A regional children's limb service needs a wrist-driven, 3D-printed prosthetic right hand. Its users are children born without fingers and thumb who keep a moving wrist and part of the palm. They want to hold a handlebar, a cup or a toy, and to put the hand on without help. It must need no charging, and must open by itself when the wrist relaxes.

The service buys 100 hands a year by public tender. Identical spares must stay obtainable for five years from any competent workshop. Clinic staff fit and repair the hands with simple hand tools.

The child's palm is 50 mm wide and 19 mm thick in the middle, thinning to 8 mm at the edges. It keeps its full thickness for 35 mm ahead of the wrist. The wrist is 42 mm wide, and the forearm 46 mm wide 70 mm further back. The wrist extends by 40° and flexes freely from there.

The maker is a small orthopaedic workshop with filament and resin printers, a mill, a lathe, a laser cutter, ovens and a sewing bench. It can buy sheet metal work, mouldings, castings, springs, fasteners and medical consumables.

| Need | Target or limit |
|---|---|
| Fingers shut to a fist | within 35° of wrist flexion |
| Child's full wrist moment, brief peak | 2 N m |
| Carried load | 0.5 kg |
| Handle to be gripped | 25 mm diameter |
| Wrist axis to middle fingertip, to match the other hand | 135 to 165 mm |
| Length behind the wrist axis | at most 95 mm |
| Width across the wrist, for sleeves | at most 80 mm |
| Mass | at most 150 g |
| Closing travel recoverable after wear | at least 20° of wrist motion |
| Changing a broken finger | 15 minutes |
| Use | 0 to 40 °C, rain, soap and water |
| Skin contact | assessed to ISO 10993-1 |
| Materials and bought parts | US$60 a hand |

**Design reasoning**

**What a wrist can give**

The child has one source of power: 35° of wrist flexion and, at full effort, 2 N m. All five digits must close from that, so I start with travel.

A finger needs two joints, each bending about 80°, or 1.4 rad. If a cord passes 4 mm below each joint's axis, each joint takes 4 × 1.4 = 5.6 mm, so a finger takes just over 11 mm. I want this in 32° (0.56 rad), which asks for a cord about 20.4 mm from the wrist axis: 0.56 × 20.4 = 11.4 mm. A lower path with an arm of 15 mm would look neater, but would draw only 8.4 mm and leave the fist a quarter open. So the cords cross high over the back of the wrist, to anchors 21.5 mm above its axis on a forearm cuff.

That arm also sets the forces. 2 N m over 20.4 mm is 98 N in all the cords together, or about 20 N in each of five strands. I size each strand for 25 N in ordinary use. At a knuckle 20 N × 4 mm gives 80 N mm, and at the fingertip, 59 mm out, about 1.4 N a finger before friction. This is a light grip, and no layout within this travel changes that much.

Rigid links could replace the cords, but a finger that met an object would then stop the whole hand. A cord shared by two fingers lets the partner go on.

**Three cords for five digits**

Five separate cords would need five adjusters. At my 6.1 mm pitch their housing grows from 22 to 34 mm, over a cuff whose flat crown is at most 14 mm wide there. Three are enough: one for the thumb, one shared by index and middle, one by ring and little. A shared cord runs through an eye in its anchor and back, so it slips when one finger of the pair is blocked.

Nothing balances the three cords against each other. If only the thumb is blocked, its cord takes the whole 98 N; I allow 140 N. A blocked pair takes about 50 N a strand; I allow 57 N. Braided line of 0.9 mm, rated at 445 N, covers both: even if a knot halves that, 222 N is left.

Each anchor is a 4.8 mm square printed pin, 27 mm long, drawn back by a 2.2 × 22 mm tapping screw. The thumb's cord pulls up to 11° off line: 27 N sideways on 10 mm of overhang, plus the direct pull, is about 21 MPa where the pin enters its box. PLA stands some 45 MPa briefly, but only about 18 MPa for long. The pins can move back 8.6 mm, which recovers 8.6 / 20.4 = 0.42 rad, or 24° of wrist motion.

**A palm with the cords in its roof**

The palm is a dome over a floor. The room inside is 52 to 55 mm wide at the hand and 21.8 mm high, which leaves 19.8 mm under 2 mm of foam. Its ceiling is level for 27 mm and then falls away at 37°, so only the level part needs support in printing. At the wrist the roof is 5.4 mm thick at its crest and carries five 2 mm tunnels. Cords outside the roof would catch on sleeves. The floor is 2.4 mm thick and pierced by a lattice of 5.4 × 1.7 mm slots, for air and less mass.

The knuckles stand 14 mm apart. Index and middle share an axis 77.5 mm from the wrist; ring and little step back by 4 and 10 mm. The ring finger's pin must therefore come in past the little finger's knuckle. Those two pins are 3.4 mm over their flats, which leaves a 2.4 mm web there; the usual 4 mm would leave 1.8 mm.

The thumb stands on a boss at the side, its axis turned 50° and its open position 53° below the palm. Its cord spans in the open on an arm of 10 to 12 mm at the base, so that joint gets about 20 × 11 = 220 N mm.

At the wrist, the cuff's 3.6 mm arms lie inside the palm's 5 mm ears. With the ears in line with the palm's walls, arms and caps outside them would make the wrist 79.6 mm wide, with only 0.4 mm in hand under 80. Inside such ears the arms would stand only 52 − 2 × (3.6 + 0.3) = 44.2 mm apart, too close for a child to slip a 50 mm palm between them unaided. So the ears stand 3 mm further out on each side, which makes the hinge 50.2 mm wide inside and 77.8 mm over the caps. That spares the palm only 0.2 mm, so a child must still try putting the hand on alone. The cuff's front widens to match, to 50.8 mm inside. This leaves over 4 mm on each side of a 42 mm wrist, and whether the straps hold it steady there must be tried too. The 6 mm pins turn in 6.4 mm bores; their heads are sunk so that they don't rub the skin.

The cuff is an open trough with two 20 mm hook-and-loop straps. A closed tube would need no straps, but could not be drawn tight round the forearm. It ends 81 mm behind the wrist.

**Fingers that open by themselves**

Each joint has a small elastic band over its back. A knuckle band rated 4.5 oz (1.25 N) pulls 7.7 mm above the axis: about 10 N mm at its rated stretch, and less when the finger is straight. A 7 g finger with its centre 30 mm out needs 2 N mm. Torsion springs would need legs, seats and a special order; dental bands come in graded strengths and are changed by hand. The fingers' tip joints get stronger bands, so that their knuckles close first; the thumb's bands are chosen so that both its joints bend together. Bought gel sleeves give the fingertips friction.

The joints turn on printed snap pins. Steel pins would be stronger, but each would need a separate retainer and another stock item. A finger pin is 4.8 mm thick with a split end: a stout prong bears the load and a 0.9 mm one only springs the barb. Snapping in bends that one by 0.3 mm over 6.6 mm, a strain of 1.5 × 0.9 × 0.3 / 6.6² = 0.9%, which PLA recovers from.

**Making a hundred a year**

There are 17 different plastic shapes. Moulds for them could never be paid back at 100 hands a year and US$60 each. Nylon powder printing would be tougher, but has to be bought in and costs more per piece. I choose PLA on our filament printers: cheap, and stiff even at 40 °C. Any workshop can repeat it from the files, which settles the printed spares. For the gel sleeves, bands, line and straps, five years' supply or a second source has still to be secured.

Weakness between layers then decides how each piece lies. Pins and clip lie flat, so their springs bend along the beads. Segments stand on their undersides, tips on their backs. The palm prints dome up. The cuff stands on its lower edges, with beads along the arms and strap bars. Printing it flat and bending it hot would save support, but the line of the two hinges would then depend on the bender's hand. The liners are cut from self-adhesive foam sheet.

**Putting it together**

The palm gets its liner. Each tip is pinned to its segment and banded. The ring finger goes in first, because its pin passes the little finger's place; then little, middle, index and thumb, and the knuckle bands are hooked on. The tensioner box slides onto the cuff's dovetail and a clip closes it in; the tensioner pins, their screws and the cuff's liner go in next. The cords pull the box against a stop, away from the clip. The cuff then goes between the palm's ears, with the wrist pins and their caps. The cords are threaded and tied with the wrist at 35° of extension, then trimmed with the screws. Grips and straps come last. Small windows under the palm let a nail press in the hidden barbs.

**Check against the brief**

- Fist within 35°: to be tested. On paper all four fingers are shut at 32°, before friction and stretch in the cords. The thumb should meet the index at about 27°, set with its screw at fitting.
- Opening when the wrist relaxes: not shown. The fist is shut at 35 − 32 = 3° of extension, so a wrist that relaxes straight stays in a fist unless the bands' pull draws it back. That pull has to be worked out; if it is too weak, the cords must be tied with the wrist straighter and the anchors' height set anew.
- 2 N m peak: to be tested. I estimate 25 MPa in the thumb's tip pin and 35 MPa in the wrist pins, under the 45 MPa for a brief peak at room temperature. PLA is weaker at 40 °C, so the wrist pins' strength there has to be measured, and the pins thickened if it falls short. 
- 0.5 kg and the 25 mm handle: missed on a handlebar, where a knock may break the cuff, as told below. The grip itself is to be tested; I expect a pinch of only about 3 N at full effort. To pinch 0.5 kg, or 4.9 N, takes a friction coefficient of 4.9 / (2 × 3) = 0.8, which wet gel may not give. Such a load must hang in the curled fingers, and their hold has yet to be calculated.
- Wrist to fingertip: met, about 149 mm with the grip.
- Behind the wrist: met, 81 mm.
- Width: met, 77.8 mm.
- Mass: estimated at 120 g, to be weighed.
- Recoverable travel: met, 24°, if trimming at fitting uses no more than 1.5 of the 8.6 mm, as 20° needs 7.1 mm; beyond that the cord must be tied again.
- Finger change in 15 minutes: to be tested. The ring finger is the slowest, since the little finger must come out first.
- 0 to 40 °C, rain and soap: to be tested. PLA is still stiff at 40 °C, but a hot parked car would soften the hand.
- Skin contact: to be tested. The bands are latex-free in every hand, as an allergy to natural rubber may first show in wear. They may tire sooner than natural rubber, so how long they still open the fingers must be tested.
- US$60: not costed. Filament printing, printed pins, dental bands and the absence of moulds serve it.

One weak spot remains: a sideways knock of 50 N on a cuff arm may crack the cuff at the front strap slot. The cuff is easily printed again, but if it gives way on a handlebar the child can fall. Its side walls, 3.8 mm thick round that slot with their raised strip, must be thicker still; how much, and whether the 3.6 mm arms then hold, has to be worked out and tested for a child's tumble, and it will add some grams. The model below doesn't have the thicker walls yet, and no hand may go to a child before they are in.

design.py (build123d, millimetres) builds the pieces and their assembly, and ends with product, the parts list, where each made piece names the folder of its shop programs. Its other words: bodies: what moves as one, the first standing still; joins: how the copies of a body hold; joints: a tree, each at 0 in the pose drawn; stops: copies that meet at the end of a range; couples: gears, screws, belts and cables; springs: their two ends; cables: drawn only; order: each copy with the way it comes from, and how far; show: about six seconds of the product at work; in_place: wound, tied or threaded where it sits; yearly: how many are made in a year; spec: the ratings, loads, sizes and flows of such a product; tools: tool points with their payload. Part 1 of 2:

FILE: design.py
"""In every piece's own frame x runs along the hinge pins toward the thumb, y toward the elbow and z out of the back of the hand."""
import functools
import math

from build123d import *


ROLL, PITCH, LIFT = -40.15, -0.48, 24.5
WRIST_PRESET = 35
FINGERS = ("index", "middle", "ring", "little")
BASE_POSE = {"index": 3, "middle": 5, "ring": 2, "little": 1, "thumb": 27}
TIP_POSE = {**dict.fromkeys(FINGERS, 3), "thumb": 15}

# Axes
WRIST_Z = 8
KNUCKLE_Z = 6
FINGER_PITCH = 14
KNUCKLE_X = {name: (1.5 - k) * FINGER_PITCH for k, name in enumerate(FINGERS)}
KNUCKLE_Y = {"index": -77.5, "middle": -77.5, "ring": -73.5, "little": -67.5}
THUMB_X, THUMB_Y = 40.5, -30.5
THUMB_SPLAY = 50  # from the forearm toward the side
THUMB_DROP = 53  # below the palm's plane when open
SEGMENT = 23
WRIST_RANGE, FINGER_RANGE, THUMB_RANGE = 32, 80, 70
OVERTRAVEL = 5  # of a knuckle on a centred pin; it loses this once the cord has taken up the pin's play
# The wrist's range draws 11.4 mm of each cord. The fingers' knuckles, whose bands are the weaker, take 5.6 mm to reach their stops, and the tips 5.8: a fist round a bar of 13.
# The thumb is strung with 1.8 mm of slack and takes the rest from its open stops. Its pad meets the end of the index at 27 degrees; bent further, the gel gives and the fingers pass.
BASE_CLOSED = {**dict.fromkeys(FINGERS, FINGER_RANGE + OVERTRAVEL), "thumb": 39}
TIP_CLOSED = {**dict.fromkeys(FINGERS, FINGER_RANGE), "thumb": 28}
WRIST_PINCH = 25

# Finger hinges
PUSH, PLAY, GAP = 0.2, 0.3, 0.4  # fits: a pin in its seat, faces that slide, a running bore
CHEEK_R, REAR_TONGUE_R, FRONT_TONGUE_R = 6, 5, 5.5
CHEEK_ROOM, TONGUE_ROOM = 0.9, 0.6  # the cord's pull takes up 0.3 of each
NOSE_SLOPE = 35
KNUCKLE_SLOT, FORK_SLOT = 6, 5.6
BRIDGE_BACK, SLOT_BACK, SLOT_TOP, TONGUE_ROOT = 6.4, 9.5, 3.5, 11.3

# Band hooks: (square end, hooked end) along the finger, from their joint's axis
HOOK_W, HOOK_H, HOOK_LIP = 3, 2.1, 0.6
BAND_T, BAND_H = 0.9, 1
KNUCKLE_SEAT, TIP_SEAT = 7.2, 4.9
PALM_HOOK, REAR_HOOK = (0.5, 5.5), (0.2, -7)
FRONT_HOOK, TIP_HOOK = (-4.5, 3), (-4.5, -11.5)
HOOK_ROOM = 1.8

# Snap pins: shank, neck, width over the flats, head (length, depth of its recess), length of the split, thickness of the sprung prong, length of the barb and of the neck.
FINGER_PIN = dict(d=4.8, neck=4.2, flats=4, head=(6.2, 1.3), split=7.4, prong=0.9, barb=0.9, waist=1.8)
SLIM_PIN = {**FINGER_PIN, "flats": 3.4}  # leaves 2.4 of the little finger's knuckle where the ring finger's pin passes it
CATCH, SPLIT_GAP, SPLIT_MOUTH, SPLIT_KNEE = 0.4, 0.6, 1, 2.4
PRONG_RAMP, PRONG_TAPER = 0.4, 5  # from a ramp at its root, the sprung prong falls away more steeply than a tongue can cock in its slot
PIN_END_PLAY, HEAD_PLAY = 0.15, 0.2  # behind the barbs, and under the head
# A wrist pin has two like prongs, each with a barb.
WRIST_PIN = dict(d=6, neck=5.2, flats=4.7, head=(9, 1.4), split=10.2, barb=1.4)
WRIST_CATCH, WRIST_CREST, WRIST_SPLIT = 0.4, 0.5, 1.4

# First segments: sections (y, width, top)
SEGMENT_ROWS = [(-3, 12.6, 9), (-11, 12.2, 8.2), (-22, 11, 6.8)]
THUMB_SEGMENT_ROWS = [(-3, 15.8, 9), (-11, 15.4, 8.4), (-22, 13.2, 6.8)]
SHOULDER = 4.8
GUIDE_Y, GUIDE_Z, GUIDE_LIP = (-1.4, -20.9), -3.2, 1.4  # cord guide and the radius of its lips; it holds the cord to both pins as the finger curls

# Tips: sections (y, width, bottom, top), the straight part and then the bent end
TIP_W, THUMB_TIP_W = 11, 13
TIP_TOP = TIP_SEAT + HOOK_H
LONGER = 3.5
EXTRA = {"index": 0, "middle": LONGER, "ring": LONGER, "little": 0}
TIP_STEM = [(7, TIP_W, -6, TIP_TOP), (-18, TIP_W, -6, TIP_TOP)]
TIP_END = [TIP_STEM[-1], (-23, 10.8, -6.5, 3.6), (-28, 10.2, -8.2, 0.1), (-33, 8.8, -9.6, -3.3), (-35.2, 6.6, -9.2, -4.9), (-36, 4, -8.2, -6)]
THUMB_STEM = [(7, THUMB_TIP_W, -6, TIP_TOP), (-5, THUMB_TIP_W, -6, TIP_TOP), (-19, 15, -6, TIP_TOP)]
THUMB_END = [THUMB_STEM[-1], (-24, 15, -6.5, 3.6), (-29, 14.2, -8.2, 0.1), (-34, 12, -9.6, -3.3), (-36.8, 8.6, -9.4, -5.2), (-38, 4.6, -8.6, -6.4)]
TIE_POCKET, TIE_BAR_Y, TIE_BAR_Z, TIE_BAR = (-5, -17.5), -12.8, -0.4, 3.2  # the bar lies deep, so that the cord keeps its arm about the pin in a fist
TIE_ROOF = TIE_BAR_Z + TIE_BAR

# Gel grips as stretched on: sections (y, z, tilt, width, height, fullness)
GRIP_ROWS = [(-7, 0.3, 0, 13.7, 16, 3.1), (-13.5, 0.2, 2, 13.7, 16, 3.1), (-20, -0.9, 14, 13.7, 15.8, 2.9), (-26.5, -3.7, 22, 13.7, 15.2, 2.6),
             (-33, -6.7, 24, 13.7, 14.6, 2.4), (-38.4, -9.1, 24, 13.2, 13, 2.2), (-42, -10.7, 24, 10.4, 9.6, 2.1), (-43.8, -11.5, 24, 4.6, 4.4, 2)]
THUMB_GRIP_ROWS = [(-6, 0.5, 0, 15.7, 16, 3.1), (-12, 0.5, 2, 16.6, 16.2, 3.1), (-19, 0.1, 14, 17.6, 16.4, 2.9), (-25, -2, 25, 17.8, 15.6, 2.6),
                   (-31, -5, 28, 17.2, 15, 2.3), (-36.5, -7.9, 28, 14.8, 13, 2.1), (-40.4, -10, 28, 10.4, 9, 2), (-42.4, -11.1, 28, 4, 4, 2)]
GRIP_WALL, GRIP_HUG = 2, 0.05

# Palm: sections of the dome (y, little-finger side, crest, thumb side, height, fullness of each side, skew)
RIM = -8
DOME_ROWS = [(RIM, -30.6, 1, 30.6, 29.6, (3.1, 3), 0), (-18, -31.4, 2, 31.8, 29.4, (3.1, 3), 0), (-28, -32, 4, 33, 29.2, (3.1, 3.2), 0),
             (-38, -32.4, 6, 33.6, 29, (3, 3.3), 2), (-47, -32.2, 8, 33.4, 28.3, (2.8, 3), 5), (-55, -30.8, 8, 32.4, 25.7, (2.7, 3.1), 8),
             (-63, -28.8, 7, 30.4, 20.9, (3.2, 3.9), 11), (-71, -27.8, 4, 28.4, 15.8, (6, 6), 12), (-79, -27.6, 1, 28, 13.6, (9, 9), 12), (-87, -27.6, 0, 28, 13.2, (9, 9), 12)]
EAR_IN, EAR_OUT, EAR_TOP = 29, 34, 19
ROOM_HALF = 26  # at the rim. The ears stand 3 further out, so that a palm 50 wide passes between the gauntlet's arms
# Room for the wearer's palm: a level crown, on slopes that print without support. Lined, it takes a palm 50 wide and 20 thick; a thicker one gets a larger print
ROOM_TOP, ROOM_CROWN, ROOM_SLOPE = 24.2, (-12, 15), 37
# Its sections (y, half width, top, crown, radius at the shoulders, radius at the floor, skew)
ROOM_ROWS = [(RIM + 1, ROOM_HALF, ROOM_TOP, ROOM_CROWN, 6, 3, 0), (-34, 27.5, ROOM_TOP, ROOM_CROWN, 6, 3, 0),
             (-42, 26.5, ROOM_TOP, (-7.5, ROOM_CROWN[1]), 6, 3, 11), (-60.5, 23.6, 9.6, (-19, 19), 3, 2, 13)]
FLOOR, FLOOR_EDGE = 2.4, -10
LATTICE, LATTICE_PITCH, LATTICE_SLOT, LATTICE_START = (8, 7), 6, (5.4, 1.7), -17.5
KNUCKLE_SIDE = 27.5  # the faces of the outer pin heads
FACET_Y = -73.5  # the flat round the long pin's head ends here
PIN_STOP = 0.7  # the split ends stop this far short of the middle of a wall
BOSS_W, BOSS_TOP, BOSS_ROOT = 16.4, 13, 23
THUMB_SLOT_BACK, THUMB_SLOT_TOP = 7, 5

# Cords: braided line, 445 N. Tunnels in plan: where the open slit ends, and a point on the way to the rear rim
CORD, TUNNEL, SLIT, SLIT_START = 0.9, 2, 1.7, 0.1
CORD_R = 4  # its arm about a straight finger joint
TUNNELS = {"thumb": [(25.5, -34), (15, -23)], "index": [(20, -60.5), (11, -35)], "middle": [(5.6, -61), (2.2, -35)],
           "ring": [(-8, -55.5), (-5.4, -32)], "little": [(-20.4, -50), (-11.5, -30)]}
TUNNEL_DEPTH = (2.2, 2.6)  # of its axis under the skin, at the slit and toward the rim
# The five mouths stand in a row before the tensioner pins. Each tunnel ends in a bend that rises toward them, so that its cord leaves on a tangent
MOUTH_PITCH, MOUTH_Z, MOUTH_RISE, BEND_R = 4, 26.1, 42, 5
MOUTH_X = {name: (2 - k) * MOUTH_PITCH for k, name in enumerate(TUNNELS)}
SHAFT_LEAD, SHAFT_RISE = (8.3, 6.2), 65  # where and how steeply a finger's tunnel starts, behind its knuckle
RISER_Y, RISER_Z, RISER_BEND = 12, (-2.6, 2.5), 70  # the thumb's tunnel rises behind its axis, from a bend that points to the segment
SLACK_LOOP = 3.6
THUMB_GUIDE_Y = (-15, -21.6)  # the cord spans from here to that bend, on an arm of 10 to 12

# Gauntlet, about the wrist axis
CUFF_Y, CUFF_HALF, CUFF_R = (4, 82), (28.4, 29), (20, 26)  # at the front and the rear
CUFF_TOP, CUFF_WALL, CUFF_SIDE = 16, 2, 3  # the wall thickens from the crown to the lower edges
CUFF_FRONT = 12
CUFF_FLARE, CUFF_RAKE = 7, 6  # the lower edges fall away from the top, and the rear rim leans forward
ARM_T, ARM_R = 3.6, 7.2  # the arms' ends clear the palm's rim by 0.8
STRAP_Y, STRAP_SLOT, STRAP_BAR = (30, 64), (21.5, 3.2), 6.5
PAD, PAD_H, PAD_ROOT, PAD_BEVEL = (61, 10.4, 3), 0.8, 2.6, 1.8  # the raised strip round each pair of slots
RAIL_END, RAIL_FOOT, RAIL_HEAD, RAIL_H = 57, 5, 7.2, 1.8
STOP_W, STOP_L = 14, 1.6

# Tensioner. The thumb's cord, when taut, runs within 11 degrees of its pin, and 140 N stress the pin to 21 MPa at the box's mouth.
BOX_Y, BOX_W, BOX_H, BOX_WALL = (24, 52), 22, 9.4, 2.4
TENSION_PIN, TENSION_LENGTH, TENSION_PITCH, TENSION_OUT = 4.8, 27, 6.1, 10
TENSION_Z = CUFF_TOP + 5.5
TENSION_X = {pair: k * TENSION_PITCH for pair, k in (("thumb", 1), ("index and middle", 0), ("ring and little", -1))}
# Each strand's pin and the side of it: a finger cord runs through the eye, and the thumb's is tied round the nose
ANCHORS = {"thumb": ("thumb", 0), "index": ("index and middle", 1), "middle": ("index and middle", -1), "ring": ("ring and little", 1), "little": ("ring and little", -1)}
STRAND_X = {name: TENSION_X[pair] + side * TENSION_PIN / 2 for name, (pair, side) in ANCHORS.items()}
TENSION_Y = BOX_Y[0] - TENSION_OUT
TENSION_TRAVEL = BOX_Y[1] - BOX_WALL - TENSION_Y - TENSION_LENGTH
EYE, EYE_Y = 2.2, 3
SCREW_D, SCREW_L, SCREW_PITCH, PILOT = 2.2, 22, 0.99, 1.85  # as strung, 4 diameters of full thread are in the pin
CLIP_L, CLIP_W, CLIP_H, CLIP_BARB, CLIP_CATCH = 9, 11, 3, 1.8, 0.32
CLIP_BOW, CLIP_RELIEF = 1.4, 2.4  # the bow on which its legs spring, and the round-ended slot inside it

# Padding and straps
FOAM = 2
PALM_LINER_Y, CUFF_LINER_Y = (-33.5, -11), (13, 76)
PALM_LINER_WINGS, PALM_LINER_R = (12, 9.5), 2  # down each slope of the room, and inside the folds
STRAP_W, STRAP_T, STRAP_SAG, STRAP_PLIES = 20, 1.2, 8, 3


# Frames
HAND = Pos(0, 0, LIFT) * Rot(PITCH, 0, 0) * Rot(0, ROLL, 0)
CUFF = HAND * Pos(0, 0, WRIST_Z) * Rot(WRIST_PRESET, 0, 0)
ON_EDGES = Rot(CUFF_FLARE, 0, 0)  # the gauntlet's own frame, in which its lower edges are level
BOSS = Pos(THUMB_X, THUMB_Y, KNUCKLE_Z) * Rot(0, 0, 180 - THUMB_SPLAY)
SOCKET = {**{name: Pos(KNUCKLE_X[name], KNUCKLE_Y[name], KNUCKLE_Z) for name in FINGERS}, "thumb": BOSS * Rot(THUMB_DROP, 0, 0)}
FIRST = {name: HAND * place * Rot(BASE_POSE[name], 0, 0) for name, place in SOCKET.items()}
SECOND = {name: place * Pos(0, -SEGMENT, 0) * Rot(TIP_POSE[name], 0, 0) for name, place in FIRST.items()}


def across(y):
    """The sketch plane across the hand at y, with x and z as its axes. It looks toward the fingertips."""
    return Plane.XZ.offset(-y)


def polar(r, angle):
    return r * math.cos(math.radians(angle)), r * math.sin(math.radians(angle))


def full(angle, n):
    """A point of the unit superellipse: n = 2 is a circle, 7 nearly a square."""
    c, s = polar(1, angle)
    return polar((abs(c) ** n + abs(s) ** n) ** (-1 / n), angle)


def arch(y, x0, crest, x1, height, n, skew):
    """A section of the dome."""
    points = [(crest + (x1 - crest if c > 0 else crest - x0) * c, 0, height * s) for c, s in (full(15 * k, n[k < 6]) for k in range(13))]
    top = Edge.make_spline([Vector(p) for p in points], parameters=[k + 0.3 * max(k - 6, 0) for k in range(13)])
    return Pos(0, y, 0) * Rot(0, 0, -skew) * Face(Wire([top, Edge.make_line(points[-1], points[0])]))


def oval(y, z, tilt, width, height, n):
    """A section of a grip."""
    points = [Vector(width / 2 * c, 0, height / 2 * s) for c, s in (full(90 + 22.5 * k, n) for k in range(16))]
    return Pos(0, y, z) * Rot(tilt, 0, 0) * Face(Wire([Edge.make_spline(points, periodic=True, parameters=list(range(17)))]))


def rounded(y, width, bottom, top, upper, lower=0, skew=0):
    """A rectangular section with its upper corners, and perhaps its lower ones, rounded."""
    with BuildSketch() as section:
        with Locations((0, (bottom + top) / 2)):
            Rectangle(width, top - bottom)
        fillet(section.vertices().group_by(Axis.Y)[-1], upper)
        if lower:
            fillet(section.vertices().group_by(Axis.Y)[0], lower)
    return Pos(0, y, 0) * Rot(0, 0, -skew) * (Plane.XZ * section.face())


def block(x, y, z):
    """A box between the given pairs of coordinates."""
    return Solid.make_box(*(abs(b - a) for a, b in (x, y, z)), Plane((min(x), min(y), min(z))))


def tab(start, end, width, z):
    """A level strip along y, square at its start and round at its end."""
    r = math.copysign(width / 2, end - start)
    a, b, c, d = (r, start, z), (r, end - r, z), (-r, end - r, z), (-r, start, z)
    return Face(Wire([Edge.make_line(a, b), Edge.make_three_point_arc(b, (0, end, z), c), Edge.make_line(c, d), Edge.make_line(d, a)]))


def hook(span, seat, root):
    """A post for a band. Its lip keeps the band on."""
    stop, end = span
    lip = tab(stop, end + math.copysign(HOOK_LIP, end - stop), HOOK_W, seat + BAND_H + HOOK_LIP)
    with BuildPart() as post:
        extrude(tab(stop, end, HOOK_W, seat - root), root + BAND_H, dir=(0, 0, 1))
        loft([tab(stop, end, HOOK_W, seat + BAND_H), lip], ruled=True)
        extrude(lip, HOOK_H - BAND_H - HOOK_LIP, dir=(0, 0, 1))
    return post.part


def band_groove(span, seat, width, lean=0):
    """The room round a hook."""
    stop, end = span
    way = math.copysign(1, end - stop)
    return Solid.extrude(tab(stop - 3 * way, end + HOOK_ROOM * way, width, seat), (0, *polar(12, 90 - lean)))


def nose(r):
    """The side outline of a knuckle: round in front, rising toward the dome."""
    touch = polar(r, 90 + NOSE_SLOPE)
    far = Vector(touch) + Vector(polar(45, NOSE_SLOPE))
    with BuildSketch() as outline:
        with BuildLine():
            ThreePointArc(touch, (-r, 0), (0, -r))
            Polyline((0, -r), (0, -r - 3), (far.X, -r - 3), far, touch)
        make_face()
    return outline.face()


def pin_seat(length, pin=FINGER_PIN, lead=3, tail=3):
    """The seat of a snap pin whose head lies at x = 0 and which points to -x: keyed recess, flatted bore, a land for the barb, and its counterbore."""
    width, (head, recess), counterbore = pin["flats"] + PUSH, pin["head"], pin["d"] / 2 + PLAY
    with BuildPart() as seat:
        with BuildSketch(Plane.YZ.offset(lead)):
            RectangleRounded(width, head + PUSH, 0.3)
        extrude(amount=-lead - recess)
        with BuildSketch(Plane.YZ.offset(-recess)):
            Circle((pin["d"] + PUSH) / 2)
            Rectangle(width, head, mode=Mode.INTERSECT)
        extrude(amount=recess - length + (pin["barb"] + pin["waist"] - PLAY if tail else 0))
        if tail:
            with BuildSketch(Plane.YZ.offset(-length)):
                Circle((pin["neck"] + PUSH) / 2)
                Rectangle(width, head, mode=Mode.INTERSECT)
            extrude(amount=pin["barb"] + pin["waist"])
            with BuildSketch(Plane.YZ.offset(-length - tail)):
                Circle(counterbore)
                if tail == PIN_STOP:
                    Rectangle(width, head, mode=Mode.INTERSECT)
            extrude(amount=tail + pin["barb"] + PIN_END_PLAY)
    return seat.part


def snap_pin(length, pin=FINGER_PIN):
    """Rectangular head at x = 0, shank along -x. The split runs off centre behind its mouth: the stout prong (-z) bears the joint's load,
    and the thin one (+z), which is relieved so that nothing runs on it, only springs the barb"""
    r, neck_r, (head, recess) = pin["d"] / 2, pin["neck"] / 2, pin["head"]
    shoulder, root, knee = pin["barb"] - length, pin["split"] - length, SPLIT_KNEE - length
    waist, back = shoulder + pin["waist"], neck_r - PUSH / 2
    inner = back - pin["prong"]
    with BuildPart() as part:
        with BuildSketch(Plane.XY):
            Polygon((0, 0), (0, r), (waist + 0.2, r), (waist, neck_r), (0.4 - length, neck_r), (-length, neck_r - 0.3), (-length, 0), align=None)
        revolve(axis=Axis.X)
        # Relief on the back of the thin prong
        with BuildSketch(Plane.XZ):
            Polygon((-length, back), (root - PRONG_RAMP, back), (root + PRONG_RAMP, back + 0.8), (-length, back + 0.8), align=None)
        extrude(amount=r, both=True, mode=Mode.SUBTRACT)
        # Its flanks taper away from the running bore
        with BuildSketch(Plane.YZ.offset(root - PRONG_RAMP)):
            with Locations((0, inner)):
                Rectangle(head, r, align=(Align.CENTER, Align.MIN))
            with Locations((0, -GAP / 2)):
                Circle(r + GAP / 2, mode=Mode.SUBTRACT)
        run, fall = polar(1, PRONG_TAPER)
        extrude(amount=pin["split"], dir=(-run, 0, -fall), mode=Mode.SUBTRACT)
        # Barb with its lead-in
        barb_r, crest = neck_r - PUSH, neck_r + PUSH / 2 + CATCH
        for x, top in ((shoulder, crest), (shoulder - 0.25, crest), (-length, back)):
            with BuildSketch(Plane.YZ.offset(x)):
                with Locations((0, top - barb_r)):
                    Circle(barb_r)
        loft(ruled=True)
        Box(3 * length, pin["flats"], 2 * head, mode=Mode.INTERSECT)
        Box(recess - HEAD_PLAY, pin["flats"], head, align=(Align.MAX, Align.CENTER, Align.CENTER))
        # Split
        with BuildSketch(Plane.XZ):
            end = root - SPLIT_GAP / 2
            Polygon((-length, -SPLIT_MOUTH / 2), (knee, inner - SPLIT_GAP), (end, inner - SPLIT_GAP), (end, inner), (knee, inner), (-length, SPLIT_MOUTH / 2), align=None)
            with Locations((end, inner - SPLIT_GAP / 2)):
                Circle(SPLIT_GAP / 2)
        extrude(amount=r, both=True, mode=Mode.SUBTRACT)
    return part.part


# Pins: length, and where each head lies. A finger pin is keyed with its stout prong toward the side on which the cords' pull presses its far end,
# and a wrist pin with its split along that pull, which both prongs then bear on edge
TURNED, BARB_DOWN = Rot(0, 0, 180), Rot(180, 0, 0)
LONG_PIN = KNUCKLE_SIDE - PIN_STOP
SHORT_PIN = LONG_PIN - FINGER_PITCH
THUMB_PIN = BOSS_W - 1
TIP_PIN = TIP_W + 0.6
ARM_OUT = EAR_IN - PLAY
CAP_D, CAP_H, CAP_FLOOR = 17, 4.6, 3
WRIST_PIN_L = EAR_OUT + PLAY + CAP_FLOOR + PIN_END_PLAY + WRIST_PIN["barb"] - (ARM_OUT - ARM_T)
LONG_PIN_AT = Pos(KNUCKLE_SIDE, KNUCKLE_Y["index"], KNUCKLE_Z) * BARB_DOWN
RING_PIN_AT = Pos(FINGER_PITCH - KNUCKLE_SIDE, KNUCKLE_Y["ring"], KNUCKLE_Z) * TURNED * BARB_DOWN
LITTLE_PIN_AT = Pos(-KNUCKLE_SIDE, KNUCKLE_Y["little"], KNUCKLE_Z) * TURNED * BARB_DOWN
THUMB_PIN_AT = BOSS * TURNED * Pos(THUMB_PIN / 2, 0, 0) * BARB_DOWN
TIP_PIN_AT = TURNED * Pos(TIP_W / 2, 0, 0) * Rot(90, 0, 0)
THUMB_TIP_PIN_AT = Pos(THUMB_TIP_W / 2, 0, 0) * Rot(-90, 0, 0)
TENSION_PIN_AT = {pair: CUFF * Pos(x, TENSION_Y, TENSION_Z) * Rot(0, 90 * (pair == "thumb"), 0) for pair, x in TENSION_X.items()}  # the thumb's eye stands upright
SIDES = [Location(), TURNED]
WRIST_PINS_AT = [side * Pos(ARM_OUT - ARM_T, 0, 0) * TURNED for side in SIDES]


def make_fingertip_pin():
    return snap_pin(TIP_PIN)


def make_thumb_tip_pin():
    return snap_pin(THUMB_TIP_W)


def make_thumb_knuckle_pin():
    return snap_pin(THUMB_PIN)


def make_long_knuckle_pin():
    return snap_pin(LONG_PIN)


def make_short_knuckle_pin():
    return snap_pin(SHORT_PIN, SLIM_PIN)


def make_wrist_pin():
    """Rectangular head at x = 0, shank along -x. The flats run out to the tips, so that prongs and barbs lie on the printer's bed from end to end."""
    r, neck_r, (head, recess) = WRIST_PIN["d"] / 2, WRIST_PIN["neck"] / 2, WRIST_PIN["head"]
    shoulder, rise = WRIST_PIN["barb"] - WRIST_PIN_L, PUSH / 2 + WRIST_CATCH
    waist = shoulder + CAP_FLOOR + PIN_END_PLAY
    with BuildPart() as pin:
        with BuildSketch(Plane.XY):
            Polygon((0, 0), (0, r), (waist + r - neck_r, r), (waist, neck_r), (shoulder, neck_r), (shoulder, 0), align=None)
        revolve(axis=Axis.X)
        # Barbs: a square shoulder, a crest and a lead-in
        for x, radius in ((shoulder, neck_r), (shoulder - WRIST_CREST, neck_r), (-WRIST_PIN_L, neck_r - rise)):
            with BuildSketch(Plane.YZ.offset(x)):
                SlotCenterToCenter(2 * rise, 2 * radius, rotation=90)
        loft(ruled=True)
        Box(3 * WRIST_PIN_L, WRIST_PIN["flats"], head, mode=Mode.INTERSECT)
        Box(recess - HEAD_PLAY, WRIST_PIN["flats"], head, align=(Align.MAX, Align.CENTER, Align.CENTER))
        # Split, with a round root
        with BuildSketch(Plane.XZ):
            with Locations((-WRIST_PIN_L, 0)):
                SlotOverall(2 * WRIST_PIN["split"], WRIST_SPLIT)
        extrude(amount=r, both=True, mode=Mode.SUBTRACT)
    return pin.part


def make_wrist_cap():
    """Both barbs lie sunk in its counterbore, and must be pinched together to free it."""
    bore = (WRIST_PIN["neck"] + PUSH) / 2
    with BuildPart() as cap:
        Cylinder(CAP_D / 2, CAP_H, align=(Align.CENTER, Align.CENTER, Align.MIN))
        fillet(cap.edges().sort_by(Axis.Z)[-1], 2.4)
        with Locations((0, 0, CAP_H)):
            CounterBoreHole(bore, bore + WRIST_CATCH + PLAY, CAP_H - CAP_FLOOR)
        chamfer(cap.edges().group_by(Axis.Z)[0], 0.3)
    return cap.part


@functools.cache
def dome():
    return Solid.make_loft([arch(*row).outer_wire() for row in DOME_ROWS])


@functools.cache
def on_dome(x, y):
    """The point of the dome's skin over x, y, and its outward normal."""
    spot, normal = dome().faces().sort_by(SortBy.AREA)[-1].find_intersection_points(Axis((x, y, 60), (0, 0, -1)))[0]
    return spot, normal * math.copysign(1, normal.Z)


def level(run):
    return Vector(run.X, run.Y).normalized()


def bend(start, heading, toward, angle):
    """An arc of a tunnel's axis, which leaves start along heading and turns by the angle."""
    centre = start + toward * BEND_R
    return Edge.make_three_point_arc(*(centre - toward * c + heading * s for c, s in (polar(BEND_R, angle * k / 2) for k in range(3))))


@functools.cache
def tunnel(name):
    """The axis of a cord's way through the palm, in edges that are tangent to each other: the thumb's riser, an arc under the open slit, the run in the roof, and the mouth."""
    up, (entry, midway) = Vector(0, 0, 1), TUNNELS[name]
    mouth = Vector(MOUTH_X[name], RIM, MOUTH_Z)
    eye = (HAND.inverse() * CUFF * Pos(STRAND_X[name], TENSION_Y + EYE_Y, TENSION_Z)).position
    heading = level(eye - mouth)
    last = mouth - heading * polar(BEND_R - TUNNEL / 2, MOUTH_RISE)[1]
    plan, points = Edge.make_three_point_arc(entry, midway, (last.X, last.Y)), []
    for t in (0, 0.35, 0.7):
        spot, normal = on_dome((plan @ t).X, (plan @ t).Y)
        points.append(spot - normal * between((0, 1), TUNNEL_DEPTH, t))
    if name == "thumb":
        foot, first = ((BOSS * Pos(0, RISER_Y, z)).position for z in RISER_Z)
        lead, rising = [bend(foot, -up, -BOSS.y_axis.direction, RISER_BEND).reversed(reconstruct=True), Edge.make_line(foot, first)], up
    else:
        first = (SOCKET[name] * Pos(0, *SHAFT_LEAD)).position
        lead, rising = [], level(points[0] - first) + up * math.tan(math.radians(SHAFT_RISE))
    arc = Edge.make_tangent_arc(first, rising, points[0])
    return [*lead, arc, Edge.make_spline([*points, last], [arc % 1, heading]), bend(last, heading, up, MOUTH_RISE + 15)]


def cord_way(name):
    """A tunnel, and the slit through which it is open to the back."""
    arc, path = tunnel(name)[-3], Wire(tunnel(name))
    floor, above = arc.trim(SLIT_START, 1), Vector(0, 0, EAR_TOP)
    with BuildPart() as room:
        add(Solid.sweep(Face(Wire.make_circle(TUNNEL / 2, Plane(path @ 0, z_dir=path % 0))), path))
        outline = Wire.make_polygon([floor @ 1, floor @ 1 + above, floor @ 0 + above, floor @ 0], close=False)
        extrude(Face(Wire([floor, *outline.edges()])), SLIT / 2, both=True)
    return room.part


def knuckle_slot(drop=0, back=BRIDGE_BACK, top=SLOT_TOP):
    """The room for a segment's tongue under the hook's bridge, whose front face stops the knuckle when straight."""
    with BuildPart() as room:
        with BuildSketch(Plane.YZ):
            Circle(REAR_TONGUE_R + TONGUE_ROOM)
            Polygon((-14, -9), (back, -9), (back, top), (0, top), (0, 1), (-14, 1), align=None)
            with Locations(Rot(0, 0, drop)):
                Polygon((-14, 0), (PALM_HOOK[0], 0), (PALM_HOOK[0], 16), (-14, 16), align=None)
        extrude(amount=KNUCKLE_SLOT / 2, both=True)
        add(Rot(drop, 0, 0) * band_groove(PALM_HOOK, KNUCKLE_SEAT, KNUCKLE_SLOT, drop))
    return room.part


def cord_shaft():
    """Behind a finger's hook, where its cord rises from the tongue to the tunnel."""
    with BuildPart() as shaft:
        with BuildSketch():
            side = [(KNUCKLE_SLOT / 2, BRIDGE_BACK), (KNUCKLE_SLOT / 2, BRIDGE_BACK + 1.4), (TUNNEL / 2 + 0.4, SLOT_BACK), (TUNNEL / 2 + 0.4, SLOT_BACK + 0.6)]
            Polygon(*side, *[(-x, y) for x, y in reversed(side)], align=None)
        extrude(amount=20, both=True)
    return shaft.part


def thumb_boss():
    with BuildPart() as boss:
        with BuildSketch(Plane.YZ) as side:
            Polygon((-CHEEK_R, -CHEEK_R), (BOSS_ROOT, -CHEEK_R), (BOSS_ROOT, BOSS_TOP + 0.2), (-CHEEK_R, BOSS_TOP + 0.2), align=None)
            fillet(side.vertices().sort_by_distance((-CHEEK_R, BOSS_TOP, 0))[0], 6.5)
            fillet(side.vertices().sort_by_distance((-CHEEK_R, -CHEEK_R, 0))[0], CHEEK_R)
        extrude(amount=BOSS_W / 2, both=True)
        chamfer([e for k in (0, -1) for e in boss.edges().group_by(Axis.X)[k] if e.center().Y < BOSS_ROOT - 1], 1)
        extrude(rounded(0, BOSS_W, -CHEEK_R - 1, BOSS_TOP, 7), BOSS_ROOT, both=True, mode=Mode.INTERSECT)
    return boss.part


def wrist_ear():
    with BuildPart() as ear:
        with BuildSketch(Plane.YZ.offset(EAR_IN)):
            with BuildLine():
                touch = Vector(0, WRIST_Z) + Vector(polar(WRIST_Z, 70))
                ThreePointArc((0, 0), (WRIST_Z, WRIST_Z), touch)
                Polyline(touch, (RIM, EAR_TOP), (RIM, 0), (0, 0))
            make_face()
        extrude(amount=EAR_OUT - EAR_IN)
        ends = [(RIM, EAR_OUT, EAR_TOP), (RIM - 16, EAR_OUT - 4, EAR_TOP - 4)]
        loft([Face(Wire.make_polygon([(ROOM_HALF, y, 0), (x, y, 0), (x, y, z), (ROOM_HALF, y, z)])) for y, x, z in ends], ruled=True)
        chamfer([e for e in ear.edges() if e.center().X > EAR_IN + 2.8 and e.center().Z > 1 and abs(e.tangent_at(0).Z) < 0.99], 0.8)
    return ear.part


def vault(y, half, top, crown, shoulder, haunch, skew):
    """A section of the room for the wearer's palm"""
    fall = math.tan(math.radians(ROOM_SLOPE))
    eaves = [(x, top - abs(x - corner) * fall) for x, corner in zip((-half, half), crown)]
    with BuildSketch() as section:
        Polygon((-half, FLOOR), (half, FLOOR), eaves[1], (crown[1], top), (crown[0], top), eaves[0], align=None)
        fillet([section.vertices().sort_by_distance((*corner, 0))[0] for corner in eaves], shoulder)
        fillet(section.vertices().group_by(Axis.Y)[0], haunch)
    return Pos(0, y, 0) * Rot(0, 0, -skew) * (Plane.XZ * section.face())


def make_palm():
    with BuildPart() as palm:
        add(dome())
        add(BOSS * thumb_boss())
        fillet([edge for edge in palm.edges(Select.NEW) if edge.center().Z > 1], 1.2)
        # Stepped knuckles
        for name, x0, x1 in (("middle", 0, 3 * FINGER_PITCH), ("ring", -FINGER_PITCH, 0), ("little", -3 * FINGER_PITCH, -FINGER_PITCH)):
            with BuildSketch(Plane.YZ.offset(x0).shift_origin((x0, KNUCKLE_Y[name], KNUCKLE_Z))):
                Polygon((-30, -7), (25, -7), (25, 40), (-30, 40), align=None)
                add(nose(CHEEK_R), mode=Mode.SUBTRACT)
            extrude(amount=x1 - x0, mode=Mode.SUBTRACT)
        # The little finger's knuckle is flatted where the ring finger's pin comes in past it
        passing = KNUCKLE_Y["ring"] + (SLIM_PIN["flats"] + PUSH) / 2
        add(block((-3 * FINGER_PITCH, -FINGER_PITCH), (passing - CHEEK_R, passing), (0, EAR_TOP)), mode=Mode.SUBTRACT)
        # Flat beside the index knuckle, with a bevelled step behind it
        with BuildSketch():
            Polygon((KNUCKLE_SIDE, FACET_Y), (KNUCKLE_SIDE, FACET_Y - 15), (KNUCKLE_SIDE + 5, FACET_Y - 15), (KNUCKLE_SIDE + 5, FACET_Y + 5), align=None)
        extrude(amount=EAR_TOP, mode=Mode.SUBTRACT)
        add([wrist_ear(), wrist_ear().mirror(Plane.YZ)])
        # Room for the wearer's palm, over a lattice floor whose solid margins are haunched into the walls
        loft([vault(*row) for row in ROOM_ROWS], ruled=True, mode=Mode.SUBTRACT)
        # The floor's rear edge is bevelled where the heel of the hand bears on it
        with BuildSketch(Plane.YZ):
            Polygon((FLOOR_EDGE, -1), (0, -1), (0, WRIST_Z), (FLOOR_EDGE, WRIST_Z), align=None)
            Polygon((FLOOR_EDGE, FLOOR - 0.6), (FLOOR_EDGE, WRIST_Z), (FLOOR_EDGE - 6, WRIST_Z), align=None)
        extrude(amount=ROOM_HALF, both=True, mode=Mode.SUBTRACT)
        # Knuckle slots and hooks
        add([SOCKET[name] * knuckle_slot() for name in FINGERS] + [BOSS * knuckle_slot(THUMB_DROP, THUMB_SLOT_BACK, THUMB_SLOT_TOP)], mode=Mode.SUBTRACT)
        add([SOCKET[name] * cord_shaft() for name in FINGERS], mode=Mode.SUBTRACT)
        add(SOCKET["little"] * Pos(-2, 0, 0) * band_groove(PALM_HOOK, KNUCKLE_SEAT, KNUCKLE_SLOT + 1), mode=Mode.SUBTRACT)  # open to the side, where the dome falls away
        add([place * hook(PALM_HOOK, KNUCKLE_SEAT, 1) for place in SOCKET.values()])
        # Pin seats
        add(LONG_PIN_AT * pin_seat(LONG_PIN, tail=PIN_STOP), mode=Mode.SUBTRACT)
        add(RING_PIN_AT * pin_seat(SHORT_PIN, SLIM_PIN, lead=FINGER_PITCH + 3, tail=PIN_STOP), mode=Mode.SUBTRACT)
        add(LITTLE_PIN_AT * pin_seat(SHORT_PIN, SLIM_PIN, tail=PIN_STOP), mode=Mode.SUBTRACT)
        add(THUMB_PIN_AT * pin_seat(THUMB_PIN, tail=3.2), mode=Mode.SUBTRACT)
        with Locations((0, 0, WRIST_Z)):
            Cylinder((WRIST_PIN["d"] + GAP) / 2, 3 * EAR_OUT, rotation=(0, 90, 0), mode=Mode.SUBTRACT)
        chamfer([e for e in palm.edges().filter_by(GeomType.CIRCLE) if abs(2 * e.radius - WRIST_PIN["d"] - GAP) < 0.01], 0.4)
        # Windows from below, through which a nail presses a barb in to free its pin
        with BuildSketch():
            with Locations([(x, KNUCKLE_Y[name]) for x, name in ((0.9, "middle"), (-0.9, "ring"), (-FINGER_PITCH - 0.9, "little"))]):
                Rectangle(1.8, 2.4)
        extrude(amount=KNUCKLE_Z, mode=Mode.SUBTRACT)
        # Cord tunnels
        add([cord_way(name) for name in TUNNELS], mode=Mode.SUBTRACT)
        # Lattice in the floor
        front, *_, skew = ROOM_ROWS[-1]
        columns, rows = LATTICE
        spots = [((i - (columns - 1) / 2) * LATTICE_PITCH, LATTICE_START - j * LATTICE_PITCH, 90 * ((i + j + 1) % 2)) for i in range(columns) for j in range(rows)]
        with BuildSketch():
            with Locations([Pos(x, y) * Rot(0, 0, turn) for x, y, turn in spots if y - 4 > front - x * math.tan(math.radians(skew))]):
                Rectangle(*LATTICE_SLOT)
        extrude(amount=2 * FLOOR, mode=Mode.SUBTRACT)
    return palm.part


def segment(rows, rear_stop, front_stop, guide):
    """A first segment, about its rear pin. Its heels meet the palm and the tip at the given angles of flexion."""
    with BuildPart() as part:
        loft([rounded(y, width, -CHEEK_R, top, 0.3 * width, 0.6) for y, width, top in rows])
        with BuildSketch(Plane.YZ):
            add(nose(CHEEK_R + CHEEK_ROOM))
            with Locations(Rot(0, 0, -rear_stop)):
                Polygon((0, -CHEEK_R), (20, -CHEEK_R), (20, 3), (0, 3), align=None)
            with Locations((-SEGMENT, 0)):
                Circle(CHEEK_R + CHEEK_ROOM)
                Polygon((-5, 0), (SHOULDER, 0), (SHOULDER, 12), (-5, 12), align=None)
            with Locations(Pos(-SEGMENT, 0) * Rot(0, 0, front_stop)):
                Polygon((-20, -CHEEK_R), (0, -CHEEK_R), (0, 3), (-20, 3), align=None)
        extrude(amount=BOSS_W, both=True, mode=Mode.SUBTRACT)
        # Tongues
        for y, way, slot, r, top in ((0, -1, KNUCKLE_SLOT, REAR_TONGUE_R, REAR_TONGUE_R), (-SEGMENT, 1, FORK_SLOT, FRONT_TONGUE_R, TIP_SEAT)):
            with BuildSketch(Plane.YZ):
                with BuildLine():
                    crown, chin = (y - way * math.sqrt(r**2 - top**2), top), polar(r, -70)
                    ThreePointArc(crown, (y - way * r, 0), (y - way * chin[0], chin[1]))
                    Polyline((y - way * chin[0], chin[1]), (y + way, -CHEEK_R), (y + way * TONGUE_ROOT, -CHEEK_R), (y + way * TONGUE_ROOT, top), crown)
                make_face()
            extrude(amount=slot / 2 - PLAY, both=True)
        # The rear tongue clears the back of its slot at the stop
        with BuildSketch(Plane.YZ):
            with Locations(Rot(0, 0, -rear_stop) * Pos(THUMB_SLOT_BACK - TONGUE_ROOM, -CHEEK_R)):
                Rectangle(SEGMENT, 2 * CHEEK_R, align=Align.MIN)
        extrude(amount=KNUCKLE_SLOT, both=True, mode=Mode.SUBTRACT)
        # Shoulder across the whole rear tongue, which butts on the palm's bridge under the band
        half = KNUCKLE_SLOT / 2 - PLAY
        add(block((-half, half), (REAR_HOOK[1], PALM_HOOK[0]), (SLOT_TOP, KNUCKLE_SEAT)))
        # Band hooks
        add(band_groove(REAR_HOOK, KNUCKLE_SEAT, FORK_SLOT), mode=Mode.SUBTRACT)
        add(hook(REAR_HOOK, KNUCKLE_SEAT, 3))
        add(Pos(0, -SEGMENT, 0) * hook(FRONT_HOOK, TIP_SEAT, 2.2))
        # Bores
        with Locations((0, 0, 0), (0, -SEGMENT, 0)):
            Cylinder((FINGER_PIN["d"] + GAP) / 2, BOSS_W, rotation=(0, 90, 0), mode=Mode.SUBTRACT)
        chamfer([e for e in part.edges().filter_by(GeomType.CIRCLE) if abs(2 * e.radius - FINGER_PIN["d"] - GAP) < 0.01], 0.3)
        # Cord way: a groove round each tongue, and between them the guide, whose floor ends in rounded lips
        with BuildSketch(mode=Mode.PRIVATE) as floor:
            with Locations((guide[1], GUIDE_Z - TUNNEL / 2)):
                Rectangle(guide[0] - guide[1], CHEEK_R, align=(Align.MIN, Align.MAX))
            fillet(floor.vertices().group_by(Axis.Y)[-1], GUIDE_LIP)
        with BuildSketch(Plane.YZ):
            roof = GUIDE_Z + TUNNEL / 2
            Polygon((-SEGMENT - 7, -7), (7, -7), (7, 2), (0, 2), (0, roof), (-SEGMENT - 7, roof), align=None)
            with Locations((0, 0), (-SEGMENT, 0)):
                Circle(CORD_R - CORD / 2, mode=Mode.SUBTRACT)
            add(floor.sketch, mode=Mode.SUBTRACT)
        extrude(amount=TUNNEL / 2, both=True, mode=Mode.SUBTRACT)
    return part.part


def make_finger_segment():
    return segment(SEGMENT_ROWS, FINGER_RANGE + OVERTRAVEL, FINGER_RANGE, GUIDE_Y)


def make_thumb_segment():
    return segment(THUMB_SEGMENT_ROWS, THUMB_DROP + THUMB_RANGE + OVERTRAVEL, THUMB_RANGE, THUMB_GUIDE_Y)


def tip_body(stem, end, longer=0):
    def section(y, width, bottom, top):
        least = min(width, top - bottom)
        return rounded(y - longer * (y < 0), width, bottom, top, min(3.4, 0.45 * least), min(1.8, 0.45 * least))

    with BuildPart() as body:
        loft([section(*row) for row in stem], ruled=True)
        loft([section(*row) for row in end])
    return body.part


def tip(stem, end, pin_at, pin_length, longer=0):
    """A forked tip, about its pin."""
    with BuildPart() as part:
        add(tip_body(stem, end, longer))
        # Round cheeks. Their shoulders and the hook butt on the segment together when the joint is straight
        with BuildSketch(Plane.YZ):
            Polygon((0, -8), (9, -8), (9, 9), (SHOULDER, 9), (SHOULDER, 0), (0, 0), align=None)
            Circle(CHEEK_R, mode=Mode.SUBTRACT)
        extrude(amount=BOSS_W, both=True, mode=Mode.SUBTRACT)
        # Fork
        with BuildSketch(Plane.YZ):
            Polygon((-7.5, -8), (9, -8), (9, 9), (TIP_HOOK[0], 9), (TIP_HOOK[0], 4), (-7.5, 1), align=None)
        extrude(amount=FORK_SLOT / 2, both=True, mode=Mode.SUBTRACT)
        add(band_groove(TIP_HOOK, TIP_SEAT, FORK_SLOT), mode=Mode.SUBTRACT)
        add(hook(TIP_HOOK, TIP_SEAT, 0.5))
        # Pocket with the bar that the cord is tied to
        extrude(tab(*TIE_POCKET, FORK_SLOT - 0.6, TIE_ROOF), 2 * CHEEK_R, dir=(0, 0, -1), mode=Mode.SUBTRACT)
        with BuildSketch(Plane.YZ):
            with Locations((TIE_BAR_Y, TIE_BAR_Z)):
                RectangleRounded(TIE_BAR, TIE_BAR, 0.8)
        extrude(amount=FORK_SLOT / 2, both=True)
        add(pin_at * pin_seat(pin_length), mode=Mode.SUBTRACT)
    return part.part


def make_short_fingertip():
    return tip(TIP_STEM, TIP_END, TIP_PIN_AT, TIP_PIN)


def make_long_fingertip():
    return tip(TIP_STEM, TIP_END, TIP_PIN_AT, TIP_PIN, LONGER)


def make_thumb_tip():
    return tip(THUMB_STEM, THUMB_END, THUMB_TIP_PIN_AT, THUMB_TIP_W)


def grip(rows, stem, end):
    """A bought gel sleeve: collar, two windows, three ridges and a nail opening on the back, ribs and nubs on the pad."""
    def skin(rows, wider=0, higher=0, further=0, fuller=0):
        return Solid.make_loft([oval(y - further, z, tilt, w + wider, h + higher, n + fuller).outer_wire() for y, z, tilt, w, h, n in rows])

    outer = skin(rows)
    pad = Plane(Pos(0, *rows[4][:2]) * Rot(rows[4][2], 0, 0))

    def on_skin(x, y, side):
        return outer.find_intersection_points(Axis(pad.from_local_coords((x, y, 20 * side)), pad.z_dir * -side))[0][0]

    with BuildPart() as part:
        # Ribs
        with BuildSketch(*(pad.offset(z) for z in (-0.8, -2.9, -5))):
            Polygon((-12, -20), (12, -20), (12, 5), (-12, 5), align=None)
        extrude(amount=-1.1)
        add(skin(rows, 0.26, 2, 0.5, 0.35), mode=Mode.INTERSECT)
        add(outer)
        with Locations([on_skin(x, y, -1) for x in (-2.6, 0, 2.6) for y in (-3.5, -1, 1.5, 4, 6.5)]):
            Sphere(0.7, rotation=(rows[4][2], 0, 0))
        for y in (2.6, 4.8, 7):
            with Locations(on_skin(0, y, 1) - pad.z_dir * 3.2):
                Torus(3, 0.6, rotation=(90 + rows[4][2], 0, -90))
        add(tip_body(*([(y, w - 2 * GRIP_HUG, z0 + GRIP_HUG, z1 - GRIP_HUG) for y, w, z0, z1 in table] for table in (stem, end))), mode=Mode.SUBTRACT)
        # Windows in front of the collar
        with BuildSketch(Plane.YZ):
            with Locations((rows[0][0] - 10, 8.5)):
                Ellipse(4, 4.8)
            with Locations((rows[0][0] - 8.5, -8)):
                Ellipse(2.8, 4.6)
        extrude(amount=BOSS_W, both=True, mode=Mode.SUBTRACT)
        # Hollow end and nail opening
        with Locations((0, *rows[5][:2])):
            Sphere(min(rows[5][3:5]) / 2 - GRIP_WALL, mode=Mode.SUBTRACT)
        with BuildSketch(pad.offset(-1)):
            with BuildLine():
                Spline((0, -0.4), (2.6, -1.4), (2.4, -5), (0, -7.8), (-2.4, -5), (-2.6, -1.4), periodic=True)
            make_face()
        extrude(amount=12, mode=Mode.SUBTRACT)
    return part.part


def make_finger_grip():
    return grip(GRIP_ROWS, TIP_STEM, TIP_END)


def make_thumb_grip():
    return grip(THUMB_GRIP_ROWS, THUMB_STEM, THUMB_END)


def between(span, values, y):
    return values[0] + (values[1] - values[0]) * (y - span[0]) / (span[1] - span[0])


def cuff_half(y):
    return between(CUFF_Y, CUFF_HALF, y)


def cuff_edge(y):
    return -ARM_R / math.cos(math.radians(CUFF_FLARE)) - y * math.tan(math.radians(CUFF_FLARE))


# Upturned U sections: (y, outer half width, top, outer radius, bottom)
CUFF_ROWS = [(y, half, CUFF_TOP, r, cuff_edge(y) - 1) for y, half, r in zip(CUFF_Y, CUFF_HALF, CUFF_R)]
CUFF_LINER_ROWS = [(y, cuff_half(y) - CUFF_SIDE, CUFF_TOP - CUFF_WALL, between(CUFF_Y, CUFF_R, y) - CUFF_SIDE, cuff_edge(y)) for y in CUFF_LINER_Y]
LINER_WRAP = 72  # degrees round each bend, which leaves the strap slots free


def trough():
    """A shell with a flat crown, two bends and straight sides."""
    with BuildPart() as part:
        loft([rounded(y, 2 * half, bottom, top, r) for y, half, top, r, bottom in CUFF_ROWS], ruled=True)
        loft([rounded(y, 2 * (half - CUFF_SIDE), bottom - 1, top - CUFF_WALL, r - CUFF_SIDE) for y, half, top, r, bottom in CUFF_ROWS], ruled=True, mode=Mode.SUBTRACT)
    return part.part


def make_gauntlet_liner():
    """Self-adhesive foam sheet, laid into the crown and its two bends"""
    with BuildPart() as part:
        for y, half, top, radius, _ in CUFF_LINER_ROWS:
            with BuildSketch(across(y)):
                with BuildLine():
                    centre = (half - radius, top - radius)
                    outer, inner = CenterArc(centre, radius, 90, -LINER_WRAP), CenterArc(centre, radius - FOAM, 90, -LINER_WRAP)
                    Line(outer @ 1, inner @ 1)
                    mirror(about=Plane.YZ)
                    for z in (top, top - FOAM):
                        Line((-centre[0], z), (centre[0], z))
                make_face()
        loft(ruled=True)
    return part.part

def make_palm_liner():
    """Self-adhesive foam sheet, laid under the room's crown and down its two slopes"""
    corners = [Vector(x, ROOM_TOP) for x in ROOM_CROWN]
    ends = [corner + Vector(polar(wing, angle)) for corner, wing, angle in zip(corners, PALM_LINER_WINGS, (180 + ROOM_SLOPE, -ROOM_SLOPE))]
    mitre = FOAM / math.cos(math.radians(ROOM_SLOPE / 2))
    outer = [ends[1], corners[1], corners[0], ends[0]]
    inner = [spot + Vector(polar(depth, lean * ROOM_SLOPE - 90)) for spot, depth, lean in zip(outer, (FOAM, mitre, mitre, FOAM), (-1, -0.5, 0.5, 1))]
    with BuildPart() as part:
        with BuildSketch(across(PALM_LINER_Y[1])) as section:
            Polygon(*outer, *reversed(inner), align=None)
            for side, radius in ((outer, PALM_LINER_R + FOAM), (inner, PALM_LINER_R)):
                fillet([section.vertices().sort_by_distance(spot)[0] for spot in side[1:3]], radius)
        extrude(amount=PALM_LINER_Y[1] - PALM_LINER_Y[0])
    return part.part


def dovetail(y, play=0, above=0):
    """The rail's section at y."""
    foot, head = RAIL_FOOT / 2 + play, RAIL_HEAD / 2 + play
    side = [(foot, -0.5), (foot, 0), (head, RAIL_H - 0.4), (head, RAIL_H + above)]
    return Face(Wire.make_polygon([(x, y, CUFF_TOP + z) for x, z in side] + [(-x, y, CUFF_TOP + z) for x, z in reversed(side)]))


def box_stop(above=0):
    """A wedge at the rail's front end, on whose flanks the box seats under the cords' pull"""
    half, front = STOP_W / 2, BOX_Y[0]
    with BuildPart() as stop:
        with BuildSketch(Plane.XY.offset(CUFF_TOP - 0.5)):
            Polygon((half, front - STOP_L), (half, front), (0, front + half), (-half, front), (-half, front - STOP_L), align=None)
        extrude(amount=0.5 + RAIL_H + above)
    return stop.part


def cuff_arm():
    """A hinge arm, which runs out into the side wall at that wall's own thickness."""
    inner, root, end, top = ARM_OUT - ARM_T, WRIST_Z + 2, 18, 4.5
    with BuildPart() as arm:
        with BuildSketch(Plane.YZ.offset(inner)):
            Circle(ARM_R)
            Polygon(polar(ARM_R, -90 - CUFF_FLARE), (root, cuff_edge(root)), (root, top), polar(ARM_R, 72), align=None)
        extrude(amount=ARM_T)
        outside, inside = cuff_half(end) - 0.2, cuff_half(end) - CUFF_SIDE + 0.2
        ends = [[(inner, root, cuff_edge(root)), (ARM_OUT, root, cuff_edge(root)), (ARM_OUT, root, top), (inner, root, top)],
                [(inside, end, cuff_edge(end)), (outside, end, cuff_edge(end)), (outside - 2.4, end, top), (inside - 1, end, top)]]
        loft([Face(Wire.make_polygon(points)) for points in ends], ruled=True)
    return arm.part


def strap_frame(y):
    """The middle of the bar under a strap slot, on the little finger's side."""
    splay = math.degrees(math.atan2(CUFF_HALF[1] - CUFF_HALF[0], CUFF_Y[1] - CUFF_Y[0]))
    return Pos((CUFF_SIDE - PAD_H) / 2 - cuff_half(y), y, cuff_edge(y) + STRAP_BAR / 2) * Rot(-CUFF_FLARE, 0, splay)


def strap_pad():
    """The bevelled strip that stiffens a side wall round its two strap slots."""
    length, width, radius = PAD
    with BuildPart() as pad:
        for depth, wider in ((0, 0), (PAD_H + PAD_ROOT, PAD_BEVEL)):
            with BuildSketch(Plane.YZ.offset(depth - (CUFF_SIDE + PAD_H) / 2)):
                with Locations((0, STRAP_BAR / 2)):
                    RectangleRounded(length + 2 * wider, width + 2 * wider, radius + wider)
        loft(ruled=True)
    return strap_frame(sum(STRAP_Y) / 2) * pad.part


def make_gauntlet():
    rear = CUFF_Y[1]
    corner, rim = (rear, cuff_edge(rear)), polar(40, 90 + CUFF_RAKE)
    with BuildPart() as cuff:
        add(trough())
        add([strap_pad(), strap_pad().mirror(Plane.YZ)])
        with BuildSketch(Plane.YZ) as side:
            Polygon((0, cuff_edge(0)), corner, (corner[0] + rim[0], corner[1] + rim[1]), (CUFF_FRONT, 30), (CUFF_FRONT, 3), (0, -1), align=None)
            fillet(side.vertices().sort_by_distance((*corner, 0))[0], 6)
            fillet(side.vertices().sort_by_distance((CUFF_FRONT, 3, 0))[0], 6)
        extrude(amount=40, both=True, mode=Mode.INTERSECT)
        # The rear rim is eased toward the skin
        half, radius, bottom = CUFF_HALF[1] - CUFF_SIDE, CUFF_R[1] - CUFF_SIDE, cuff_edge(rear) - 2
        loft([rounded(y, 2 * (half + ease), bottom, CUFF_TOP - CUFF_WALL + ease, radius + ease).rotate(Axis((0, *corner), (1, 0, 0)), CUFF_RAKE)
              for y, ease in ((rear - 2.2, -0.4), (rear + 0.2, 0.9))], ruled=True, mode=Mode.SUBTRACT)
        add([cuff_arm(), cuff_arm().mirror(Plane.YZ)])
        add([place * pin_seat(WRIST_PIN_L, WRIST_PIN, tail=0) for place in WRIST_PINS_AT], mode=Mode.SUBTRACT)
        # Strap slots
        with BuildSketch(Plane.YZ):
            with Locations([(y, cuff_edge(y) + STRAP_BAR + STRAP_SLOT[1] / 2) for y in STRAP_Y]):
                RectangleRounded(*STRAP_SLOT, 1.4, rotation=-CUFF_FLARE)
        extrude(amount=40, both=True, mode=Mode.SUBTRACT)
        # Dovetail with a stop in front, a ramp behind and two notches for the clip
        extrude(dovetail(BOX_Y[0]), RAIL_END + RAIL_H - BOX_Y[0], dir=(0, 1, 0))
        add(box_stop())
        with BuildSketch(Plane.YZ):
            Polygon((RAIL_END + RAIL_H, CUFF_TOP), (RAIL_END + RAIL_H, CUFF_TOP + RAIL_H), (RAIL_END, CUFF_TOP + RAIL_H), align=None)
        extrude(amount=RAIL_HEAD, both=True, mode=Mode.SUBTRACT)
        add([block((s * (RAIL_FOOT / 2 - 0.5), s * RAIL_HEAD), (BOX_Y[1], BOX_Y[1] + CLIP_BARB + PLAY), (CUFF_TOP, CUFF_TOP + 3)) for s in (1, -1)], mode=Mode.SUBTRACT)
    with BuildPart() as standing:
        add(ON_EDGES * cuff.part)
    return standing.part


def make_tensioner_box():
    front, rear = BOX_Y
    with BuildPart() as box:
        extrude(rounded(rear, BOX_W, CUFF_TOP + 0.2, CUFF_TOP + 0.2 + BOX_H, 3.6, 3.6), rear - front, dir=(0, -1, 0))
        chamfer(box.edges().group_by(Axis.Y)[0] + box.edges().group_by(Axis.Y)[-1], 0.4)
        # The cords pull the box against the rail's stop
        extrude(dovetail(front, 0.2, 0.2), rear - front, dir=(0, 1, 0), mode=Mode.SUBTRACT)
        add(box_stop(0.2), mode=Mode.SUBTRACT)
        with BuildSketch(across(rear - BOX_WALL)):
            with Locations((0, TENSION_Z)), GridLocations(TENSION_PITCH, 0, 3, 1):
                Rectangle(TENSION_PIN + PLAY, TENSION_PIN + PLAY)
        extrude(amount=rear - front, mode=Mode.SUBTRACT)
        with BuildSketch(across(rear)):
            with Locations((0, TENSION_Z)), GridLocations(TENSION_PITCH, 0, 3, 1):
                Circle((SCREW_D + PLAY) / 2)
        extrude(amount=BOX_WALL, mode=Mode.SUBTRACT)
    return box.part


def make_tensioner_pin():
    """Its front end is at y = 0."""
    with BuildPart() as pin:
        Box(TENSION_PIN, TENSION_LENGTH, TENSION_PIN, align=(Align.CENTER, Align.MIN, Align.CENTER))
        chamfer(pin.edges(), 0.3)
        with Locations((0, EYE_Y, 0)):
            Cylinder(EYE / 2, TENSION_PIN, rotation=(0, 90, 0), mode=Mode.SUBTRACT)
        # Side grooves lead the cord forward out of the eye
        with BuildSketch(across(EYE_Y)):
            with GridLocations(TENSION_PIN + 0.2, 0, 2, 1):
                RegularPolygon(1.1, 4)
        extrude(amount=EYE_Y, mode=Mode.SUBTRACT)
        with BuildSketch(across(TENSION_LENGTH)):
            Circle(PILOT / 2)
        extrude(amount=SCREW_L - BOX_WALL + 1, mode=Mode.SUBTRACT)
        chamfer(pin.edges().filter_by(GeomType.CIRCLE).sort_by(Axis.Y)[-1], 0.3)
    return pin.part


def make_retaining_clip():
    """A fork that is pushed along the rail behind the box until its barbs drop into the notches. The rail backs its legs"""
    front, relief = BOX_Y[1], BOX_Y[1] + CLIP_L - CLIP_BOW - CLIP_RELIEF / 2
    with BuildPart() as clip:
        with BuildSketch(Plane.XY.offset(CUFF_TOP)) as plan:
            with Locations((0, front + CLIP_L / 2)):
                Rectangle(CLIP_W, CLIP_L)
            fillet(plan.vertices().group_by(Axis.Y)[-1], 1.5)
            with Locations((0, relief)):
                SlotOverall(CLIP_W - 2 * CLIP_BOW, CLIP_RELIEF, mode=Mode.SUBTRACT)
        extrude(amount=CLIP_H)
        extrude(dovetail(front + CLIP_BARB, 0.2, CLIP_H), relief - front - CLIP_BARB, dir=(0, 1, 0), mode=Mode.SUBTRACT)
        loft([dovetail(front + y, play, CLIP_H) for y, play in ((0, 0.2), (CLIP_BARB - 0.6, -CLIP_CATCH), (CLIP_BARB, -CLIP_CATCH))], ruled=True, mode=Mode.SUBTRACT)
    return clip.part


def make_tensioner_screw():
    """Pan-head tapping screw with a cross recess."""
    r = SCREW_D / 2
    with BuildPart() as screw:
        with BuildSketch(Plane.XZ):
            Polygon((0, -SCREW_L), (0.2, -SCREW_L), (r, 1.8 - SCREW_L), (r, 0), (2.1, 0), (2.1, 1.1), (1.4, 1.8), (0, 1.8), align=None)
        revolve(axis=Axis.Z)
        with BuildSketch(Plane.XY.offset(0.7)):
            Rectangle(2.2, 0.5)
            Rectangle(0.5, 2.2)
        extrude(amount=2, mode=Mode.SUBTRACT)
    return screw.part


def band(rear, front, seat, angle):
    """A dental elastic, stretched round two hooks over a joint that is bent by the angle."""
    turn, reach = Rot(angle, 0, 0), 1
    with BuildPart() as ring:
        for place, end in ((Location(), rear), (turn, front)):
            way = math.copysign(1, end)
            half = tab(way * reach, end + way * BAND_T, HOOK_W + 2 * BAND_T, seat) - tab(0, end, HOOK_W, seat)
            add(place * Solid.extrude(half.face(), (0, 0, BAND_H)))
        for side in (1, -1):
            strand = Pos(side * (HOOK_W + BAND_T) / 2, seat + BAND_H / 2) * Face.make_rect(BAND_T, BAND_H)
            loft([across(reach) * strand, turn * (across(-reach) * strand)], ruled=True)
    return ring.part


def make_knuckle_band():
    return band(PALM_HOOK[1], REAR_HOOK[1], KNUCKLE_SEAT, BASE_POSE["index"])


def make_thumb_knuckle_band():
    return band(PALM_HOOK[1], REAR_HOOK[1], KNUCKLE_SEAT, BASE_POSE["thumb"])


def make_fingertip_band():
    return band(FRONT_HOOK[1], TIP_HOOK[1], TIP_SEAT, TIP_POSE["index"])


def make_thumb_tip_band():
    return band(FRONT_HOOK[1], TIP_HOOK[1], TIP_SEAT, TIP_POSE["thumb"])
